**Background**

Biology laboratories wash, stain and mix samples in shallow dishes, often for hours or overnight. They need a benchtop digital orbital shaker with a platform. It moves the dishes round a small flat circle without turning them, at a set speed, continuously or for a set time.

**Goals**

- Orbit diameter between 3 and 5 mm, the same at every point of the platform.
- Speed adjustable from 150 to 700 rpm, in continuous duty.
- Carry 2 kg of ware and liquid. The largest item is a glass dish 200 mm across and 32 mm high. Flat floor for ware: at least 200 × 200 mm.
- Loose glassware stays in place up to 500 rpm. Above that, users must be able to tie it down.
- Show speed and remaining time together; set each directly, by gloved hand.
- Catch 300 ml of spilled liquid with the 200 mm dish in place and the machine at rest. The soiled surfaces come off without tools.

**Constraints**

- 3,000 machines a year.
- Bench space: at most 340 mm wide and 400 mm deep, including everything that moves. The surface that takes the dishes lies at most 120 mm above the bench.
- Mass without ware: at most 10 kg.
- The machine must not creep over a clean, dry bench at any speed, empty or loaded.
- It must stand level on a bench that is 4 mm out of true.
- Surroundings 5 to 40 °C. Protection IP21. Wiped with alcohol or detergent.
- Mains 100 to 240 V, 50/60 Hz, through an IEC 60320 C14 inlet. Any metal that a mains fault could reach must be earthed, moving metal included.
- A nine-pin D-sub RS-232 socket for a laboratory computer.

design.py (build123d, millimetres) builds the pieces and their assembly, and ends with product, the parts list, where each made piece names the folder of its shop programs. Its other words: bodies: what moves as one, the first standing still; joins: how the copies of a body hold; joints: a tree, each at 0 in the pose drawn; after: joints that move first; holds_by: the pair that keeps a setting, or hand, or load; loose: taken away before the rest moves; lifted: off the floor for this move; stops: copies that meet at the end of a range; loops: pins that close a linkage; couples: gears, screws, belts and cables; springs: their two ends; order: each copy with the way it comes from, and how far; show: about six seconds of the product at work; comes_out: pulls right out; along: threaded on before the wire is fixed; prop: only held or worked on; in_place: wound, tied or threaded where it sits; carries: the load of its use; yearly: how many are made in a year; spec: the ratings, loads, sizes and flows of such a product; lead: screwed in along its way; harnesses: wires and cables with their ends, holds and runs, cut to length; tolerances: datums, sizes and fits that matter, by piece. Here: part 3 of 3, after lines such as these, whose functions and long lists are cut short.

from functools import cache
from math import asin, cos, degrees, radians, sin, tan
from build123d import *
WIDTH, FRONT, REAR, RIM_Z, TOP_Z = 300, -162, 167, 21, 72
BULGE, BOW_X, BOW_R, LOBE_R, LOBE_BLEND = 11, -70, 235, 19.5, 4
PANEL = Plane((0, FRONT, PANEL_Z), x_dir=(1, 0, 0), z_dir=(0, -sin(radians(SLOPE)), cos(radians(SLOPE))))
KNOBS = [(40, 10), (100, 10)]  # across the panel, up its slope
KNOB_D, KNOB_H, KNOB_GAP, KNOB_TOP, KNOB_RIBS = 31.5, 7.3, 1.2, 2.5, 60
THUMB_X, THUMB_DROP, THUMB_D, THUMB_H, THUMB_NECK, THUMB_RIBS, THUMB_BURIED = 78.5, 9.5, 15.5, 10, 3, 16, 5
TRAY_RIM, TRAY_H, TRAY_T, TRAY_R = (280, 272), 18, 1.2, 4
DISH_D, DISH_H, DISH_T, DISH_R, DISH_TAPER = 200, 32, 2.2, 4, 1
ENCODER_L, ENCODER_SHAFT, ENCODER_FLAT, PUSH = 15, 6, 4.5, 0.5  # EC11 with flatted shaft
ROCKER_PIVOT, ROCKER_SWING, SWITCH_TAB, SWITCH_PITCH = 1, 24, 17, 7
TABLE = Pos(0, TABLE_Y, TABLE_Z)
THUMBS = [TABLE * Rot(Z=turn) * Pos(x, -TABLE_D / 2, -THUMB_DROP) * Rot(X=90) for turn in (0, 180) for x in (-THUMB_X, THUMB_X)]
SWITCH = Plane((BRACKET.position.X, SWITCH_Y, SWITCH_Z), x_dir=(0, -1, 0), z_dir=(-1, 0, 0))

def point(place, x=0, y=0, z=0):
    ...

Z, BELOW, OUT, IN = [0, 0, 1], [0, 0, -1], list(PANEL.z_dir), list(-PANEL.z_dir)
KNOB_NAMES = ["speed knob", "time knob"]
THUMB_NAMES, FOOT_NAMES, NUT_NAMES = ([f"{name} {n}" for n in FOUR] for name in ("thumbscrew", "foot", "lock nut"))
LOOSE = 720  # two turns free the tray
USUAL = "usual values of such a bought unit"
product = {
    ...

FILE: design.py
    "spec": {
        # Size and mass are the instrument's own: the rear thumbscrews stand 13 beyond its body, and the dish is extra
        "size": [None, REAR - FRONT + BULGE, None], "grams": 8100, "volts": 230, "watts": 30, "ip": 21, "rpm": 700, "range_c": [5, 40],
        "wetted": ["Dish-1"], "meets": ["water", "ethanol"],
        # The crank takes 120 N mm at full load and 800 rpm, for which the drive is sized; 0.18 N m is what it bears when the table is jammed
        "work": [{"drive": "motor", "by": "motor", "out": "orbit", "newtons": 120, "rated": 45}],
        "loads": [{"on": "Mat-1", "newtons": 25, "way": BELOW}, {"on": "Tray-1", "newtons": 35, "way": [1, 0, 0]}, {"joint": "orbit", "newton_metres": 0.18}],
        "acts": [
            {"act": "lift", "joint": "dish", "from": 0, "to": 40, "grip": "Dish-1", "at": point(TABLE, DISH_D / 2 - DISH_T / 2, 0, DISH_H), "hold": "Chassis-1",
             "by": ["weight"], "curve": [[0, 2.3], [40, 2.3]], "source": "worked"},
            {"act": "switch on", "joint": "mains", "from": ROCKER_SWING, "to": 0, "grip": "Rocker-1", "at": point(SWITCH.location, -6, 0, 2.5), "hold": "Chassis-1",
             "by": ["Plunger spring-1", ["Rocker plunger-1", "Contact blade-1"], ["Rocker plunger-1", "Rocker-1"]],
             "curve": [[ROCKER_SWING, 5], [18, 2.5], [12, 0.4], [6, -1.6], [0, -4]], "source": "worked"},
            *[{"act": "knob detent", "joint": f"{name}.turn", "from": 0, "to": 36, "grip": f"Knob-{n}", "at": point(PANEL.location, x + KNOB_D / 2, y, KNOB_GAP + KNOB_H / 2), "hold": "Chassis-1",
               "by": ["bought encoder's detent spring", "grease"], "curve": [[0, 4], [5, 12], [13, -2], [18, 4], [23, 12], [31, -2], [36, 4]], "source": USUAL}
              for n, (name, (x, y)) in enumerate(zip(KNOB_NAMES, KNOBS), 1)],
            {"act": "key press", "joint": "time knob.slide", "from": 0, "to": PUSH, "grip": "Knob-2", "at": point(PANEL.location, *KNOBS[1], KNOB_GAP + KNOB_H), "hold": "Chassis-1",
             "by": ["bought encoder's snap dome"], "curve": [[0, 1], [0.25, 4], [0.45, 2.2], [PUSH, 5]], "source": USUAL},
            {"act": "loosen thumbscrew", "joint": THUMB_NAMES[0], "from": 0, "to": LOOSE, "grip": "Thumbscrew head-1", "at": point(THUMBS[0], THUMB_D / 2, 0, TRAY_T + THUMB_H / 2), "hold": "Chassis-1",
             "by": [["Thumbscrew head-1", "Tray-1"], ["Thumbscrew stud-1", "Clinch nut-1"]], "curve": [[0, 300], [30, 10], [LOOSE, 5]], "source": "worked"},
            {"act": "lift", "joint": "tray", "from": 0, "to": 25, "grip": "Tray-1", "at": point(TABLE, TRAY_RIM[0] / 2 - 2, 0, TRAY_H - TRAY_T), "hold": "Chassis-1",
             "by": ["weight"], "curve": [[0, 6.3], [25, 6.3]], "source": "worked"},  # with mat and dish
        ],
    },
    "show": [
        {"light": True, "seconds": 0.5},
        {"move": {"speed knob.turn": 180}, "seconds": 0.8},
        {"move": {"time knob.turn": 120}, "seconds": 0.6},
        {"move": {"time knob.slide": PUSH}, "seconds": 0.2},
        {"move": {"time knob.slide": 0}, "seconds": 0.2},
        {"move": {"motor": 8640}, "seconds": 4, "steady": True},
    ],
}
